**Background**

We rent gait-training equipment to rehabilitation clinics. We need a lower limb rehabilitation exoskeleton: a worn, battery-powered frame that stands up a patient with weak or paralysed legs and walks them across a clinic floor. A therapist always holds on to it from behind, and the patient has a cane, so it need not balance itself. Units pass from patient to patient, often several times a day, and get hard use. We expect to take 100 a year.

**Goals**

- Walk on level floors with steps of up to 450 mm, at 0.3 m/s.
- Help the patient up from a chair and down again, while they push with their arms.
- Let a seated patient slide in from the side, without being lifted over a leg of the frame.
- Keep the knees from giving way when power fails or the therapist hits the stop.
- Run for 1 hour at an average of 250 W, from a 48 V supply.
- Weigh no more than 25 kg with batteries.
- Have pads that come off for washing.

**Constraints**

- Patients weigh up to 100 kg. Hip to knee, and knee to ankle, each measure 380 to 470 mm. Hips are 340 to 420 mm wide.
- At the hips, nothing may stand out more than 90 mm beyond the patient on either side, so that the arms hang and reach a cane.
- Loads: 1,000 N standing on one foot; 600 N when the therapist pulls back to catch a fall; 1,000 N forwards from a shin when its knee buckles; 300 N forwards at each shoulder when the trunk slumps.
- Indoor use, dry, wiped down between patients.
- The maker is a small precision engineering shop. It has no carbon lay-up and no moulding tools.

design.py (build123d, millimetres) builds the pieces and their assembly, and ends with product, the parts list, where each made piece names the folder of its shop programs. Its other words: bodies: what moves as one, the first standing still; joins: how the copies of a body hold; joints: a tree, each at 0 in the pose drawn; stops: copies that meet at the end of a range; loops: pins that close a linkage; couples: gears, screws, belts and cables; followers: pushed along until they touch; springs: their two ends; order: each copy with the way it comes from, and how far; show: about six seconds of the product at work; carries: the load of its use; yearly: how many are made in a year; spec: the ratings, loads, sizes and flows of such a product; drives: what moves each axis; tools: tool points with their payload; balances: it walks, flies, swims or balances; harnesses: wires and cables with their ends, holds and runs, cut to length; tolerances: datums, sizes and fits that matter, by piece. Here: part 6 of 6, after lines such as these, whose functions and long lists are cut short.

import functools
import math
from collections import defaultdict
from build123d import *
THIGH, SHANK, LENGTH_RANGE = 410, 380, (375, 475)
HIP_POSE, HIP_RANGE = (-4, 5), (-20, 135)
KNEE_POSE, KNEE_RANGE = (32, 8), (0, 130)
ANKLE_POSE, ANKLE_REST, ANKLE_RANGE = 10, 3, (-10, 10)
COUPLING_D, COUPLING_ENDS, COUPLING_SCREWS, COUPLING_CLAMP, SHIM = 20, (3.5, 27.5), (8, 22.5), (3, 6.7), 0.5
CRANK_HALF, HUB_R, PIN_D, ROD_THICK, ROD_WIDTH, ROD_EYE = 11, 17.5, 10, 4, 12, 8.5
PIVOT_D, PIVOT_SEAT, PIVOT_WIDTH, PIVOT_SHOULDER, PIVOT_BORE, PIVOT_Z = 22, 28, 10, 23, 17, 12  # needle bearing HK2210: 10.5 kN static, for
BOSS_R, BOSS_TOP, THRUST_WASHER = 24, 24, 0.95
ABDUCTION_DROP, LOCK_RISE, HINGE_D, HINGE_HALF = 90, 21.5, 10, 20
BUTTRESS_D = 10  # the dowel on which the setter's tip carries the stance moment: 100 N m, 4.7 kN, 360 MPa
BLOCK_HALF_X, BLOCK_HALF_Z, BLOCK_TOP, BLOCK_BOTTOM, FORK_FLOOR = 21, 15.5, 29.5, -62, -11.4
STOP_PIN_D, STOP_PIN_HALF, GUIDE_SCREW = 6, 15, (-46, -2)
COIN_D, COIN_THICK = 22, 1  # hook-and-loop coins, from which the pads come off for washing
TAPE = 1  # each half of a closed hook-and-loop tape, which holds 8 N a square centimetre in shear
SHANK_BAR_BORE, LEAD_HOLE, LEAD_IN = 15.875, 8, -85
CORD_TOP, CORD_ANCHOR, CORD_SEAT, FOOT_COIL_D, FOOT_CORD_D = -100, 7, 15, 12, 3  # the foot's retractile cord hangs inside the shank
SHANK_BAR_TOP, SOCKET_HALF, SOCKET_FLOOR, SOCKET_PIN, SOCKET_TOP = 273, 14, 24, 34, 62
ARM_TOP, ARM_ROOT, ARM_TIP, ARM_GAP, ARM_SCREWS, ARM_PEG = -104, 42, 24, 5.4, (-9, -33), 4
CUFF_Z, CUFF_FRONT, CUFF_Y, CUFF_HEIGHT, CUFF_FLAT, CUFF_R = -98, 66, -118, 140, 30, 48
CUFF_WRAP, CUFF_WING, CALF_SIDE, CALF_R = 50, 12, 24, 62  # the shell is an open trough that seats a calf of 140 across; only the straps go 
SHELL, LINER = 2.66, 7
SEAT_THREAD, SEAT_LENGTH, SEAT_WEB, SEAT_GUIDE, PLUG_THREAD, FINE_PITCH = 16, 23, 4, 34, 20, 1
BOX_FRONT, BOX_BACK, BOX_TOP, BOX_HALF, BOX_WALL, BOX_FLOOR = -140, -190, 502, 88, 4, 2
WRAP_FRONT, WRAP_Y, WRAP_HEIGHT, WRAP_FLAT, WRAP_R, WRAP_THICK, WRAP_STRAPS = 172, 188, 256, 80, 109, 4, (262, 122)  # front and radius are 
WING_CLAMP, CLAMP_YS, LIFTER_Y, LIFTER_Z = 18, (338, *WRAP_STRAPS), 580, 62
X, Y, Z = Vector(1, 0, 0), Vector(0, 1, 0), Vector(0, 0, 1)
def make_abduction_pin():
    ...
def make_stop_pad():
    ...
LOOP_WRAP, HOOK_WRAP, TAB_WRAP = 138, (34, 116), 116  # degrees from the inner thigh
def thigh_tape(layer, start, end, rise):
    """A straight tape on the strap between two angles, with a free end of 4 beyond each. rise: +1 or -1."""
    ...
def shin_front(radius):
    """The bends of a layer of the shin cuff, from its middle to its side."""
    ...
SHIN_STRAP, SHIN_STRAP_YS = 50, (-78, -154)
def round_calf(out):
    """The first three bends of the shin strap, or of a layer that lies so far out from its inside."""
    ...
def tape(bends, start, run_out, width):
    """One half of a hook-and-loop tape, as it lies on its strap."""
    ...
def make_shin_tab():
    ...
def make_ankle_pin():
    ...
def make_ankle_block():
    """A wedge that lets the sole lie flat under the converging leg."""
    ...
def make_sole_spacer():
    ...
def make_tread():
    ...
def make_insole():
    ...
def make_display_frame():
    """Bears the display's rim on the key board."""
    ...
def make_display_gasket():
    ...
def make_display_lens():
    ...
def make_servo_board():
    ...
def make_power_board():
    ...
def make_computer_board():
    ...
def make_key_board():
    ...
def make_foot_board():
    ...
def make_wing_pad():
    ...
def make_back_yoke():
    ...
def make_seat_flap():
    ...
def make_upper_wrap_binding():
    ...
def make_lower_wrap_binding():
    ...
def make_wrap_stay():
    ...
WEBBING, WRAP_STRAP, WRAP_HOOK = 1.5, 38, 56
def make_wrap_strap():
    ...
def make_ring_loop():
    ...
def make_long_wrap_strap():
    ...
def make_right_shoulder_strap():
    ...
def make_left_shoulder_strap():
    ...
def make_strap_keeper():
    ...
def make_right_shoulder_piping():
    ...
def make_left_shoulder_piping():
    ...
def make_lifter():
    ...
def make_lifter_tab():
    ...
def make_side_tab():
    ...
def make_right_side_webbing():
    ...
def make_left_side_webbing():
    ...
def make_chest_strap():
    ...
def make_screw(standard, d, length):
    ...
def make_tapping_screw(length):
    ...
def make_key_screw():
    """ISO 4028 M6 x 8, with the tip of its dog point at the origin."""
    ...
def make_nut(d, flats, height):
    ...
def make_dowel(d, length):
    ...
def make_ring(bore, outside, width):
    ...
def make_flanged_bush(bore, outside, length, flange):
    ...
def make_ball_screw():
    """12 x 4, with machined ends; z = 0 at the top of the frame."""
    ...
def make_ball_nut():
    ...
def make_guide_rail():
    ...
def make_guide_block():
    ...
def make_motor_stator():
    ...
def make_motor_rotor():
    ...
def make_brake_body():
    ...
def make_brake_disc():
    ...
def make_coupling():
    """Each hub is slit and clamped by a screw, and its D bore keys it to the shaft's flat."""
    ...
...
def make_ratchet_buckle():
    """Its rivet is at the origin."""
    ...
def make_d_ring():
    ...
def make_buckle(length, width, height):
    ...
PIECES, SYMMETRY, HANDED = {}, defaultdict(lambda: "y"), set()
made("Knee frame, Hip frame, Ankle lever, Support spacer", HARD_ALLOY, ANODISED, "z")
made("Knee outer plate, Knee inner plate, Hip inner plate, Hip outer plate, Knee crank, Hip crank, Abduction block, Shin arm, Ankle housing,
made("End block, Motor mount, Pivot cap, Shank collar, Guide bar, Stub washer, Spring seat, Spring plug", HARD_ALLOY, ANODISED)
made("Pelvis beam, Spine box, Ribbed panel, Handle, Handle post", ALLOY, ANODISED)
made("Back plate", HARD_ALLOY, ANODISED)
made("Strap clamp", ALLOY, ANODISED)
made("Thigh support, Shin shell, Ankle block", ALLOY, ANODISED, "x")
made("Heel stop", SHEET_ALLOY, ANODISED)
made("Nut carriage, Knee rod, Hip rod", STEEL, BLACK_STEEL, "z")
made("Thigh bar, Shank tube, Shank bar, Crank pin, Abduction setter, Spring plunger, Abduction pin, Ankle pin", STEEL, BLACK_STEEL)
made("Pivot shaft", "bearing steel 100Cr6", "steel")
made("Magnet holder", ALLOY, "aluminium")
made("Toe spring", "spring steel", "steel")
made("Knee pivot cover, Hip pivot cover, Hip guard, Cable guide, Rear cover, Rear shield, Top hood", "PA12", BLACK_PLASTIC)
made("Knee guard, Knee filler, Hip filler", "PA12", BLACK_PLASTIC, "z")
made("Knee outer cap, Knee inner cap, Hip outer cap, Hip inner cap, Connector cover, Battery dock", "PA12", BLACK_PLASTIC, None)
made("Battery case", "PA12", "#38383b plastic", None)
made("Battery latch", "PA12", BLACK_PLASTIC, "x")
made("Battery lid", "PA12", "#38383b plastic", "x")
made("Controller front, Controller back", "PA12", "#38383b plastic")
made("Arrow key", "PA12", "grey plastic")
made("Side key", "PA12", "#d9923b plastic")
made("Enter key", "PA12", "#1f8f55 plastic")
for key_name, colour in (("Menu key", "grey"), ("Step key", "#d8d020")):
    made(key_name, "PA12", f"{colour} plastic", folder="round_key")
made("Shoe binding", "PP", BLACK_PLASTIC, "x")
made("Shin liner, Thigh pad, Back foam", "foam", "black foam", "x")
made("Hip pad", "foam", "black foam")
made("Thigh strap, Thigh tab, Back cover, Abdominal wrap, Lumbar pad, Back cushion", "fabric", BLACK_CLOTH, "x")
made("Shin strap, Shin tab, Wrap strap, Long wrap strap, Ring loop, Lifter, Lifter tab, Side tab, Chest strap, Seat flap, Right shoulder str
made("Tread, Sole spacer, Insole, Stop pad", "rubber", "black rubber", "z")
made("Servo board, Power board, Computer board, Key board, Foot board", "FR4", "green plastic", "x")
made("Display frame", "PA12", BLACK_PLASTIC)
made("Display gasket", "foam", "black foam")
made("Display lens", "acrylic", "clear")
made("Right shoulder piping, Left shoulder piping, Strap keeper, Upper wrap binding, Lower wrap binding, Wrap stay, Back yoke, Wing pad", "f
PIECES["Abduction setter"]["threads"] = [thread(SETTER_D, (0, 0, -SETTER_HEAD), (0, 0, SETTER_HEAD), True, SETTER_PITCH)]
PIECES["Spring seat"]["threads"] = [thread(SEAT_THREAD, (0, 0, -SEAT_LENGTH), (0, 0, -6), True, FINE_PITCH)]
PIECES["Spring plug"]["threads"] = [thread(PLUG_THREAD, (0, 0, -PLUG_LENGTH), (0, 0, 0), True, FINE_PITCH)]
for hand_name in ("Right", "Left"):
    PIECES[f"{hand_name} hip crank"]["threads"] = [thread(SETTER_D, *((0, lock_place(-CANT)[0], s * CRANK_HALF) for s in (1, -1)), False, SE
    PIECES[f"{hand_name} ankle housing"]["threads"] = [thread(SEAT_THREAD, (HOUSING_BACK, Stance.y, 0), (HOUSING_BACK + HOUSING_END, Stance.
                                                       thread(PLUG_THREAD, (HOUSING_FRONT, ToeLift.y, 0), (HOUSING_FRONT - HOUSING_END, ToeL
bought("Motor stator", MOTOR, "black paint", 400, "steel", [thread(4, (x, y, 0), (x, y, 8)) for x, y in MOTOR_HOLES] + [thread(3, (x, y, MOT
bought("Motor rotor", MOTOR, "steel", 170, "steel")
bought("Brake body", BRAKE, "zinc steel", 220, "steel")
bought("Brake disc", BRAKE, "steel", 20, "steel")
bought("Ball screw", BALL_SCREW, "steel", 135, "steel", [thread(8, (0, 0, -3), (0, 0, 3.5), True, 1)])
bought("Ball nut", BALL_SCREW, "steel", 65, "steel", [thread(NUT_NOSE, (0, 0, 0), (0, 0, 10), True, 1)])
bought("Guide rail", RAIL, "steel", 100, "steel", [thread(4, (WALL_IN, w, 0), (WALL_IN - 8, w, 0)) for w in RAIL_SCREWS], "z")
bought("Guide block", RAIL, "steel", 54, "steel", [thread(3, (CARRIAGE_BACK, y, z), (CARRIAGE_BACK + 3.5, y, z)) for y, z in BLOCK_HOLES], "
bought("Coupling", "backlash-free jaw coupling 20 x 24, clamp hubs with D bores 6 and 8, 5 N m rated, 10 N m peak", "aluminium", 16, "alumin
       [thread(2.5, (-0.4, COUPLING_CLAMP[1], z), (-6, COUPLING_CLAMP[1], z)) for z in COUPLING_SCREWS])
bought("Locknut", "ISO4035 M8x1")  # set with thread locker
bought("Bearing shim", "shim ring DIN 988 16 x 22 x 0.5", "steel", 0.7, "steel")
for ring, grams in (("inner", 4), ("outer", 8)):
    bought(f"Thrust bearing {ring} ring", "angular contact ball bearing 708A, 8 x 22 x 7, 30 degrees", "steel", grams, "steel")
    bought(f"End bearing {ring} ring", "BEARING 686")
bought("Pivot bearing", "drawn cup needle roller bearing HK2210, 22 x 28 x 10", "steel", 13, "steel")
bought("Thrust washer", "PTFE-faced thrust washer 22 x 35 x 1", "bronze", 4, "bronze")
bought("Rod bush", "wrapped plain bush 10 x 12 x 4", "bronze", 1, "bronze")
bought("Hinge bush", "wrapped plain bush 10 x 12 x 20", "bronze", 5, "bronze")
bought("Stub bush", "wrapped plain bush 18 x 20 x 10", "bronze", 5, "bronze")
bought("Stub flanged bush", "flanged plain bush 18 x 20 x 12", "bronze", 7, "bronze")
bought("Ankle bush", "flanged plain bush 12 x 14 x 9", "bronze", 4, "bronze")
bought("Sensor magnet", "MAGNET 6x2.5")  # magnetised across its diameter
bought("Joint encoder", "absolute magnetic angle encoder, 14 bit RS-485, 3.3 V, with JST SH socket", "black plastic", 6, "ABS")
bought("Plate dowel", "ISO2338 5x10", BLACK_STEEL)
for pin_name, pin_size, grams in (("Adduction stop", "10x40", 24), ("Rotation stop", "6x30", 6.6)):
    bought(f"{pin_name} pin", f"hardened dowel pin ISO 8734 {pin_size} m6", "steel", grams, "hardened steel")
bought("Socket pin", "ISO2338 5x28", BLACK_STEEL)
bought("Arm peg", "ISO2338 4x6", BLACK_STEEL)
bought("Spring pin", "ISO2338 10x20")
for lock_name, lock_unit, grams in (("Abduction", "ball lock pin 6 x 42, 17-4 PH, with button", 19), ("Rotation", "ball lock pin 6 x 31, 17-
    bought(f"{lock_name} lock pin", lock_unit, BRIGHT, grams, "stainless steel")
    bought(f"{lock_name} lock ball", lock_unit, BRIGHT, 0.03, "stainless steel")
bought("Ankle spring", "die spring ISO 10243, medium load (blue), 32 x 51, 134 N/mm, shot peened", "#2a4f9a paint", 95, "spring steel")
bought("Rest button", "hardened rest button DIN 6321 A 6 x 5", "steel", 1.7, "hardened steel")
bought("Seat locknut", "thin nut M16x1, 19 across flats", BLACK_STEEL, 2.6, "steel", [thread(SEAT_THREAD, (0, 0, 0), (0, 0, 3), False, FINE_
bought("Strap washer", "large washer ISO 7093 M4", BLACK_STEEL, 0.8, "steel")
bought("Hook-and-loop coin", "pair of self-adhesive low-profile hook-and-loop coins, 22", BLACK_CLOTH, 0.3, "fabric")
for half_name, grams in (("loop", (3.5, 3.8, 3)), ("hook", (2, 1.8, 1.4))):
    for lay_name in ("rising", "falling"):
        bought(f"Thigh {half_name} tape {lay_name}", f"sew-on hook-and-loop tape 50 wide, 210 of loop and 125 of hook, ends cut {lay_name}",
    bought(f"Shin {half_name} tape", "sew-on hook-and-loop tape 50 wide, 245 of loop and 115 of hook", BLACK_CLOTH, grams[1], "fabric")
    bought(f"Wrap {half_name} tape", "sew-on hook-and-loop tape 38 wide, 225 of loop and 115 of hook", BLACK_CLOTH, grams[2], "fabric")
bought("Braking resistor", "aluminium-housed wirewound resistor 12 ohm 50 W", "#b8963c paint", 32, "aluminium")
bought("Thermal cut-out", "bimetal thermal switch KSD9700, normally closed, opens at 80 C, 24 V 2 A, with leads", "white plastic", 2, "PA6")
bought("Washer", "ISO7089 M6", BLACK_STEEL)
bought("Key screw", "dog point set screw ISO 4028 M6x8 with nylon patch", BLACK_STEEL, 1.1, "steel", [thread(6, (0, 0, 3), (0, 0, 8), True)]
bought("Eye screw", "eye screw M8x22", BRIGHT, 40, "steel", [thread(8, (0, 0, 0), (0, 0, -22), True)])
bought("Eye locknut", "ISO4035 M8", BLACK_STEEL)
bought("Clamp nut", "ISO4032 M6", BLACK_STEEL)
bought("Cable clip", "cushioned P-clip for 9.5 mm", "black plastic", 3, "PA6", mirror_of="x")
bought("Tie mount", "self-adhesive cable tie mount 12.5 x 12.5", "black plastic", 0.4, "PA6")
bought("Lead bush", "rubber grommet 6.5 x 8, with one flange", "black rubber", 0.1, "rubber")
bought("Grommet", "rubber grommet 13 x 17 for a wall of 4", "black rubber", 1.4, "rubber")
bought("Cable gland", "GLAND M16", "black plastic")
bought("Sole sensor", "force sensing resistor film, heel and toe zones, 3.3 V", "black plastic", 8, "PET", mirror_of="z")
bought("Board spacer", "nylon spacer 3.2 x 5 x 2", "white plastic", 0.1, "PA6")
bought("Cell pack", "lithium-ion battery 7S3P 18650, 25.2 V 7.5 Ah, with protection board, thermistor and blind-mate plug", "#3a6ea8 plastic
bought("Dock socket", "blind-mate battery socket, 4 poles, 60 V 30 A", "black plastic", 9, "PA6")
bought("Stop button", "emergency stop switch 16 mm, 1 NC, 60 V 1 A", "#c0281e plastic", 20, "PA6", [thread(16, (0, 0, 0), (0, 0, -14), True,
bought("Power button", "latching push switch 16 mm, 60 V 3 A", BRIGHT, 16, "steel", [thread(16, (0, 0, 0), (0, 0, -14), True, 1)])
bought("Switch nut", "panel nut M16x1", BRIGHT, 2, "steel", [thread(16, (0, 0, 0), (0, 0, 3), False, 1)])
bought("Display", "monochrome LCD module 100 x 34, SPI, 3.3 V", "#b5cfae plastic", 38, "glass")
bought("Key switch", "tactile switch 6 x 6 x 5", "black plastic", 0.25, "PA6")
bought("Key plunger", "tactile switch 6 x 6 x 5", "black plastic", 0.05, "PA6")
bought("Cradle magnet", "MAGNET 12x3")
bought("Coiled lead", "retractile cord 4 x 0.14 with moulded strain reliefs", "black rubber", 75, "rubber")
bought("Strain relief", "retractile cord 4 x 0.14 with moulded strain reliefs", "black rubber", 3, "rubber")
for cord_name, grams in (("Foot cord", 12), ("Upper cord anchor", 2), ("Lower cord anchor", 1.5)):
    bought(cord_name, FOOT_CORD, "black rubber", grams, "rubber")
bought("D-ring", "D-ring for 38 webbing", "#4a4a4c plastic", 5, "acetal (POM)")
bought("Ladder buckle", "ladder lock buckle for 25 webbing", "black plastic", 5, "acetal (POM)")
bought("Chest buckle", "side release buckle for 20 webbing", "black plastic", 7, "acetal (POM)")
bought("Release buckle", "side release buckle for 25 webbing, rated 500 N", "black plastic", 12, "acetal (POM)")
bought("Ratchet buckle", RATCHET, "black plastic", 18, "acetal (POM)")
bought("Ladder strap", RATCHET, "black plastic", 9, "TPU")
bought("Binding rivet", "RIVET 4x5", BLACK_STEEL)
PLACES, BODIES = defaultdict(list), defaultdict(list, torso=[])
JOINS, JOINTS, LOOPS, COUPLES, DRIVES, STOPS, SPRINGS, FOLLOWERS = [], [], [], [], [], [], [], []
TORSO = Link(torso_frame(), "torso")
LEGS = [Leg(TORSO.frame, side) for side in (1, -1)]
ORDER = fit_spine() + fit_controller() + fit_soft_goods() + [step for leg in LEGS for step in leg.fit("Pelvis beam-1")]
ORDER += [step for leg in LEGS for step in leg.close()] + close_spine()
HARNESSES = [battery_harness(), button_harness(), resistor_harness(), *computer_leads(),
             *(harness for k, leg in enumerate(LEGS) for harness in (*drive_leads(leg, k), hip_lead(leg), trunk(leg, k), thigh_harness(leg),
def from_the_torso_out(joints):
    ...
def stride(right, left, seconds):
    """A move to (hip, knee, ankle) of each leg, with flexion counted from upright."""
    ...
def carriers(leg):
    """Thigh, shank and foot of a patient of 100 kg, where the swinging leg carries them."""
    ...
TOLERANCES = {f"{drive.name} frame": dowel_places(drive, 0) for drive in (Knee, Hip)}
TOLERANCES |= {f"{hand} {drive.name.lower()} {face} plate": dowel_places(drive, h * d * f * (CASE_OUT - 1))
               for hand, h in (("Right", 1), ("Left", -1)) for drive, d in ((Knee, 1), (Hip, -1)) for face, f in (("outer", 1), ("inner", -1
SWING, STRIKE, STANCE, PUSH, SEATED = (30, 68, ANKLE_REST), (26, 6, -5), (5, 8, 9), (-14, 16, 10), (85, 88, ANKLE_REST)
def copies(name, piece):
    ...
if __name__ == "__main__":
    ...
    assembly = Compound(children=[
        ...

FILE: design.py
        *copies("Shin tab", make_shin_tab()),  # Shin tab
        *copies("Wrap strap", make_wrap_strap()),  # Wrap strap
        *copies("Long wrap strap", make_long_wrap_strap()),  # Long wrap strap
        *copies("Ring loop", make_ring_loop()),  # Ring loop
        *copies("Lifter", make_lifter()),  # Lifter
        *copies("Lifter tab", make_lifter_tab()),  # Lifter tab
        *copies("Side tab", make_side_tab()),  # Side tab
        *copies("Chest strap", make_chest_strap()),  # Chest strap
        *copies("Right shoulder piping", make_right_shoulder_piping()),  # Right shoulder piping
        *copies("Left shoulder piping", make_left_shoulder_piping()),  # Left shoulder piping
        *copies("Strap keeper", make_strap_keeper()),  # Strap keeper
        *copies("Upper wrap binding", make_upper_wrap_binding()),  # Upper wrap binding
        *copies("Lower wrap binding", make_lower_wrap_binding()),  # Lower wrap binding
        *copies("Wrap stay", make_wrap_stay()),  # Wrap stay
        *copies("Back yoke", make_back_yoke()),  # Back yoke
        *copies("Wing pad", make_wing_pad()),  # Wing pad
        *copies("Seat flap", make_seat_flap()),  # Seat flap
        *copies("Right shoulder strap", make_right_shoulder_strap()),  # Right shoulder strap
        *copies("Left shoulder strap", make_left_shoulder_strap()),  # Left shoulder strap
        *copies("Right side webbing", make_right_side_webbing()),  # Right side webbing
        *copies("Left side webbing", make_left_side_webbing()),  # Left side webbing
        *copies("Tread", make_tread()),  # Tread
        *copies("Sole spacer", make_sole_spacer()),  # Sole spacer
        *copies("Insole", make_insole()),  # Insole
        *copies("Stop pad", make_stop_pad()),  # Stop pad
        *copies("Ankle block", make_ankle_block()),  # Ankle block
        *copies("Servo board", make_servo_board()),  # Servo board
        *copies("Power board", make_power_board()),  # Power board
        *copies("Computer board", make_computer_board()),  # Computer board
        *copies("Key board", make_key_board()),  # Key board
        *copies("Foot board", make_foot_board()),  # Foot board
        *copies("Motor stator", make_motor_stator()),  # Motor stator
        *copies("Motor rotor", make_motor_rotor()),  # Motor rotor
        *copies("Brake body", make_brake_body()),  # Brake body
        *copies("Brake disc", make_brake_disc()),  # Brake disc
        *copies("Ball screw", make_ball_screw()),  # Ball screw
        *copies("Ball nut", make_ball_nut()),  # Ball nut
        *copies("Guide rail", make_guide_rail()),  # Guide rail
        *copies("Guide block", make_guide_block()),  # Guide block
        *copies("Coupling", make_coupling()),  # Coupling
        *copies("Locknut", make_nut(8, 13, 4)),  # Locknut
        *copies("Bearing shim", make_ring(16, 22, SHIM)),  # Bearing shim
        *copies("Thrust bearing inner ring", make_ring(8, 12.5, 7)),  # Thrust bearing inner ring
        *copies("End bearing inner ring", make_ring(6, 8.2, 5)),  # End bearing inner ring
        *copies("Thrust bearing outer ring", make_ring(12.6, 22, 7)),  # Thrust bearing outer ring
        *copies("End bearing outer ring", make_ring(8.3, 13, 5)),  # End bearing outer ring
        *copies("Pivot bearing", make_ring(PIVOT_D + 0.03, PIVOT_SEAT, PIVOT_WIDTH)),  # Pivot bearing
        *copies("Thrust washer", make_ring(PIVOT_D + 0.2, 2 * HUB_R, THRUST_WASHER)),  # Thrust washer
        *copies("Rod bush", make_ring(10.04, 12, 4)),  # Rod bush
        *copies("Hinge bush", make_ring(10.03, 12.03, 20)),  # Hinge bush
        *copies("Stub bush", make_ring(18, 20, 10)),  # Stub bush
        *copies("Stub flanged bush", make_flanged_bush(18, 20, 12, 26)),  # Stub flanged bush
        *copies("Ankle bush", make_flanged_bush(12.03, 14.03, 9, 20)),  # Ankle bush
        *copies("Sensor magnet", make_ring(0, 6, 2.5)),  # Sensor magnet
        *copies("Joint encoder", make_joint_sensor()),  # Joint encoder
        *copies("Plate dowel", make_dowel(5, 10)),  # Plate dowel
        *copies("Arm peg", make_dowel(ARM_PEG, 6)),  # Arm peg
        *copies("Rest button", make_rest_button()),  # Rest button
        *copies("Abduction pin", make_abduction_pin()),  # Abduction pin
        *copies("Adduction stop pin", make_dowel(BUTTRESS_D, 2 * HINGE_HALF)),  # Adduction stop pin
        *copies("Rotation stop pin", make_dowel(STOP_PIN_D, 2 * STOP_PIN_HALF)),  # Rotation stop pin
        *copies("Ankle pin", make_ankle_pin()),  # Ankle pin
        *copies("Socket pin", make_dowel(5, 2 * SOCKET_HALF)),  # Socket pin
        *copies("Spring pin", make_dowel(10, 20)),  # Spring pin
        *copies("Abduction lock pin", make_lock_pin(2 * BLOCK_HALF_X, 0)),  # Abduction lock pin
        *copies("Rotation lock pin", make_lock_pin(2 * BLOCK_HALF_Z, 26)),  # Rotation lock pin
        *copies("Abduction lock ball", make_lock_ball()),  # Abduction lock ball
        *copies("Rotation lock ball", make_lock_ball()),  # Rotation lock ball
        *copies("Seat locknut", make_nut(SEAT_THREAD, 19, 3)),  # Seat locknut
        *copies("Strap washer", make_ring(4.3, 12, 1)),  # Strap washer
        *copies("Hook-and-loop coin", make_ring(0, COIN_D, COIN_THICK)),  # Hook-and-loop coin
        *copies("Thigh loop tape rising", thigh_tape(0, 0, LOOP_WRAP, 1)),  # Thigh loop tape rising
        *copies("Thigh loop tape falling", thigh_tape(0, 0, LOOP_WRAP, -1)),  # Thigh loop tape falling
        *copies("Thigh hook tape rising", thigh_tape(1, *HOOK_WRAP, 1)),  # Thigh hook tape rising
        *copies("Thigh hook tape falling", thigh_tape(1, *HOOK_WRAP, -1)),  # Thigh hook tape falling
        *copies("Shin loop tape", tape(round_calf(2), 3 - CUFF_FLAT / 2, 2, SHIN_STRAP)),  # Shin loop tape
        *copies("Shin hook tape", tape(shin_front(CUFF_R + 2 + TAPE), CUFF_FLAT / 2 - 2, CALF_SIDE - 4, SHIN_STRAP)),  # Shin hook tape
        *copies("Wrap loop tape", tape([(WRAP_FLAT / 2, WRAP_R - 2 * TAPE, 90)], 1, 17, WRAP_STRAP)),  # Wrap loop tape
        *copies("Wrap hook tape", tape([(WRAP_FLAT / 2, WRAP_R - TAPE, WRAP_HOOK)], WRAP_FLAT / 2 - 5, 4, WRAP_STRAP)),  # Wrap hook tape
        *copies("Braking resistor", make_braking_resistor()),  # Braking resistor
        *copies("Thermal cut-out", make_thermal_cut_out()),  # Thermal cut-out
        *copies("Foot cord", make_ring(FOOT_COIL_D - 2 * FOOT_CORD_D, FOOT_COIL_D, SHANK + CORD_TOP - SOCKET_PIN - 2.5 - CORD_ANCHOR)),  # Foot cord
        *copies("Upper cord anchor", make_ring(0, CORD_SEAT + 0.2, CORD_ANCHOR)),  # Upper cord anchor
        *copies("Lower cord anchor", make_ring(0, 16, CORD_ANCHOR)),  # Lower cord anchor
        *copies("Washer", make_ring(6.4, 12, 1.6)),  # Washer
        *copies("Key screw", make_key_screw()),  # Key screw
        *copies("Eye screw", make_eye_screw()),  # Eye screw
        *copies("Eye locknut", make_nut(8, 13, 4)),  # Eye locknut
        *copies("Clamp nut", make_nut(6, 10, 5.2)),  # Clamp nut
        *copies("Cable clip", make_cable_clip()),  # Cable clip
        *copies("Tie mount", make_tie_mount()),  # Tie mount
        *copies("Lead bush", make_flanged_bush(6.5, LEAD_HOLE, 5.7, 11)),  # Lead bush
        *copies("Grommet", make_grommet()),  # Grommet
        *copies("Cable gland", make_gland()),  # Cable gland
        *copies("Sole sensor", make_sole_sensor()),  # Sole sensor
        *copies("Board spacer", make_ring(3.2, 5, 2)),  # Board spacer
        *copies("Cell pack", make_cell_pack()),  # Cell pack
        *copies("Dock socket", make_dock_socket()),  # Dock socket
        *copies("Stop button", make_panel_switch(24, 14)),  # Stop button
        *copies("Power button", make_panel_switch(15, 4)),  # Power button
        *copies("Switch nut", make_nut(16, 19, 3)),  # Switch nut
        *copies("Display", make_display()),  # Display
        *copies("Display frame", make_display_frame()),  # Display frame
        *copies("Display gasket", make_display_gasket()),  # Display gasket
        *copies("Display lens", make_display_lens()),  # Display lens
        *copies("Key switch", make_tact_switch()),  # Key switch
        *copies("Key plunger", make_ring(0, 3.5, 2.75)),  # Key plunger
        *copies("Cradle magnet", make_ring(0, 12, 3)),  # Cradle magnet
        *copies("Coiled lead", make_coiled_lead()),  # Coiled lead
        *copies("Strain relief", make_strain_relief()),  # Strain relief
        *copies("D-ring", make_d_ring()),  # D-ring
        *copies("Ladder buckle", make_buckle(36, 32, 6)),  # Ladder buckle
        *copies("Chest buckle", make_buckle(44, 26, 8)),  # Chest buckle
        *copies("Release buckle", make_buckle(50, 32, 9)),  # Release buckle
        *copies("Ratchet buckle", make_ratchet_buckle()),  # Ratchet buckle
        *copies("Ladder strap", make_ladder_strap()),  # Ladder strap
        *copies("Binding rivet", make_rivet()),  # Binding rivet
        *copies("Cap screw M6x20", make_screw("ISO4762", 6, 20)),  # Cap screw M6x20
        *copies("Button screw M3x10", make_screw("ISO7380", 3, 10)),  # Button screw M3x10
        *copies("Button screw M4x8", make_screw("ISO7380", 4, 8)),  # Button screw M4x8
        *copies("Tapping screw 2.9x9.5", make_tapping_screw(9.5)),  # Tapping screw 2.9x9.5
        *copies("Countersunk screw M4x12", make_screw("ISO10642", 4, 12)),  # Countersunk screw M4x12
        *copies("Countersunk screw M4x8", make_screw("ISO10642", 4, 8)),  # Countersunk screw M4x8
        *copies("Tapping screw 2.9x13", make_tapping_screw(13)),  # Tapping screw 2.9x13
        *copies("Button screw M5x10", make_screw("ISO7380", 5, 10)),  # Button screw M5x10
        *copies("Button screw M3x8", make_screw("ISO7380", 3, 8)),  # Button screw M3x8
        *copies("Countersunk screw M3x12", make_screw("ISO10642", 3, 12)),  # Countersunk screw M3x12
        *copies("Cap screw M3x10", make_screw("ISO4762", 3, 10)),  # Cap screw M3x10
        *copies("Cap screw M4x10", make_screw("ISO4762", 4, 10)),  # Cap screw M4x10
        *copies("Countersunk screw M3x8", make_screw("ISO10642", 3, 8)),  # Countersunk screw M3x8
        *copies("Countersunk screw M2.5x10", make_screw("ISO10642", 2.5, 10)),  # Countersunk screw M2.5x10
        *copies("Button screw M8x20", make_screw("ISO7380", 8, 20)),  # Button screw M8x20
        *copies("Cap screw M8x30", make_screw("ISO4762", 8, 30)),  # Cap screw M8x30
        *copies("Countersunk screw M6x12", make_screw("ISO10642", 6, 12)),  # Countersunk screw M6x12
        *copies("Button screw M6x12", make_screw("ISO7380", 6, 12)),  # Button screw M6x12
        *copies("Cap screw M3x25", make_screw("ISO4762", 3, 25)),  # Cap screw M3x25
        *copies("Button screw M4x10", make_screw("ISO7380", 4, 10)),  # Button screw M4x10
        *copies("Countersunk screw M5x20", make_screw("ISO10642", 5, 20)),  # Countersunk screw M5x20
        *copies("Button screw M4x12", make_screw("ISO7380", 4, 12)),  # Button screw M4x12
        *copies("Cap screw M5x20", make_screw("ISO4762", 5, 20)),  # Cap screw M5x20
        *copies("Button screw M6x25", make_screw("ISO7380", 6, 25)),  # Button screw M6x25
        *copies("Cap screw M2.5x8", make_screw("ISO4762", 2.5, 8)),  # Cap screw M2.5x8
        *copies("Countersunk screw M3x10", make_screw("ISO10642", 3, 10)),  # Countersunk screw M3x10
        *copies("Button screw M2.5x6", make_screw("ISO7380", 2.5, 6)),  # Button screw M2.5x6
        *copies("Countersunk screw M4x10", make_screw("ISO10642", 4, 10)),  # Countersunk screw M4x10
        *copies("Cap screw M6x70", make_screw("ISO4762", 6, 70)),  # Cap screw M6x70
        *copies("Cap screw M6x16", make_screw("ISO4762", 6, 16)),  # Cap screw M6x16
        *copies("Countersunk screw M5x25", make_screw("ISO10642", 5, 25)),  # Countersunk screw M5x25
        *copies("Cap screw M6x30", make_screw("ISO4762", 6, 30)),  # Cap screw M6x30
        *copies("Button screw M5x30", make_screw("ISO7380", 5, 30)),  # Button screw M5x30
        *copies("Cap screw M3x5", make_screw("ISO4762", 3, 5)),  # Cap screw M3x5
    ])

product = {
    "name": "Lower limb rehabilitation exoskeleton",
    "yearly": 100,
    "pieces": PIECES,
    "bodies": dict(BODIES),
    "joins": JOINS,
    "joints": from_the_torso_out(JOINTS),
    "stops": STOPS,
    "loops": LOOPS,
    "couples": COUPLES,
    "springs": SPRINGS,
    "followers": FOLLOWERS,
    "drives": DRIVES,
    "tools": [tool for leg in LEGS for tool in carriers(leg)],
    "harnesses": HARNESSES,
    "order": ORDER,
    "tolerances": TOLERANCES,
    "balances": True,  # it walks; the wearer's cane and the therapist keep it upright
    "show": [stride(SWING, STANCE, 0.7), stride(STRIKE, PUSH, 0.7), stride(STANCE, SWING, 0.7), stride(PUSH, STRIKE, 0.7), stride(SEATED, SEATED, 1.7),
             stride((HIP_POSE[0], KNEE_POSE[0], ANKLE_POSE), (HIP_POSE[1], KNEE_POSE[1], ANKLE_POSE), 1.7)],
    "carries": [{"on": ["Left foot plate-1"], "newtons": 1000}],
    "spec": {"grams": 25000, "volts": 48, "watts": 250, "run_hours": 1,
             "loads": [{"on": "Handle-1", "newtons": 600, "way": TORSO.way(-X)},  # the therapist catches the patient
                       {"on": "Shin shell-2", "newtons": 1000, "way": LEGS[1].shank.way(X), "at": LEGS[1].shank.point(CUFF_FRONT - SHELL, CUFF_Y, CUFF_Z)},  # the knee buckles into its cuff
                       {"on": "Thigh support-2", "newtons": 450, "way": LEGS[1].block.way(X), "at": LEGS[1].block.point(55, -110, -38)},  # the hip's peak torque, at the cuff
                       {"on": "Right shoulder stay-1", "newtons": 300, "way": TORSO.way(X), "at": TORSO.point(BOX_FRONT - WEBBING, LIFTER_Y, LIFTER_Z)}]},  # the trunk falls into both shoulder straps
}
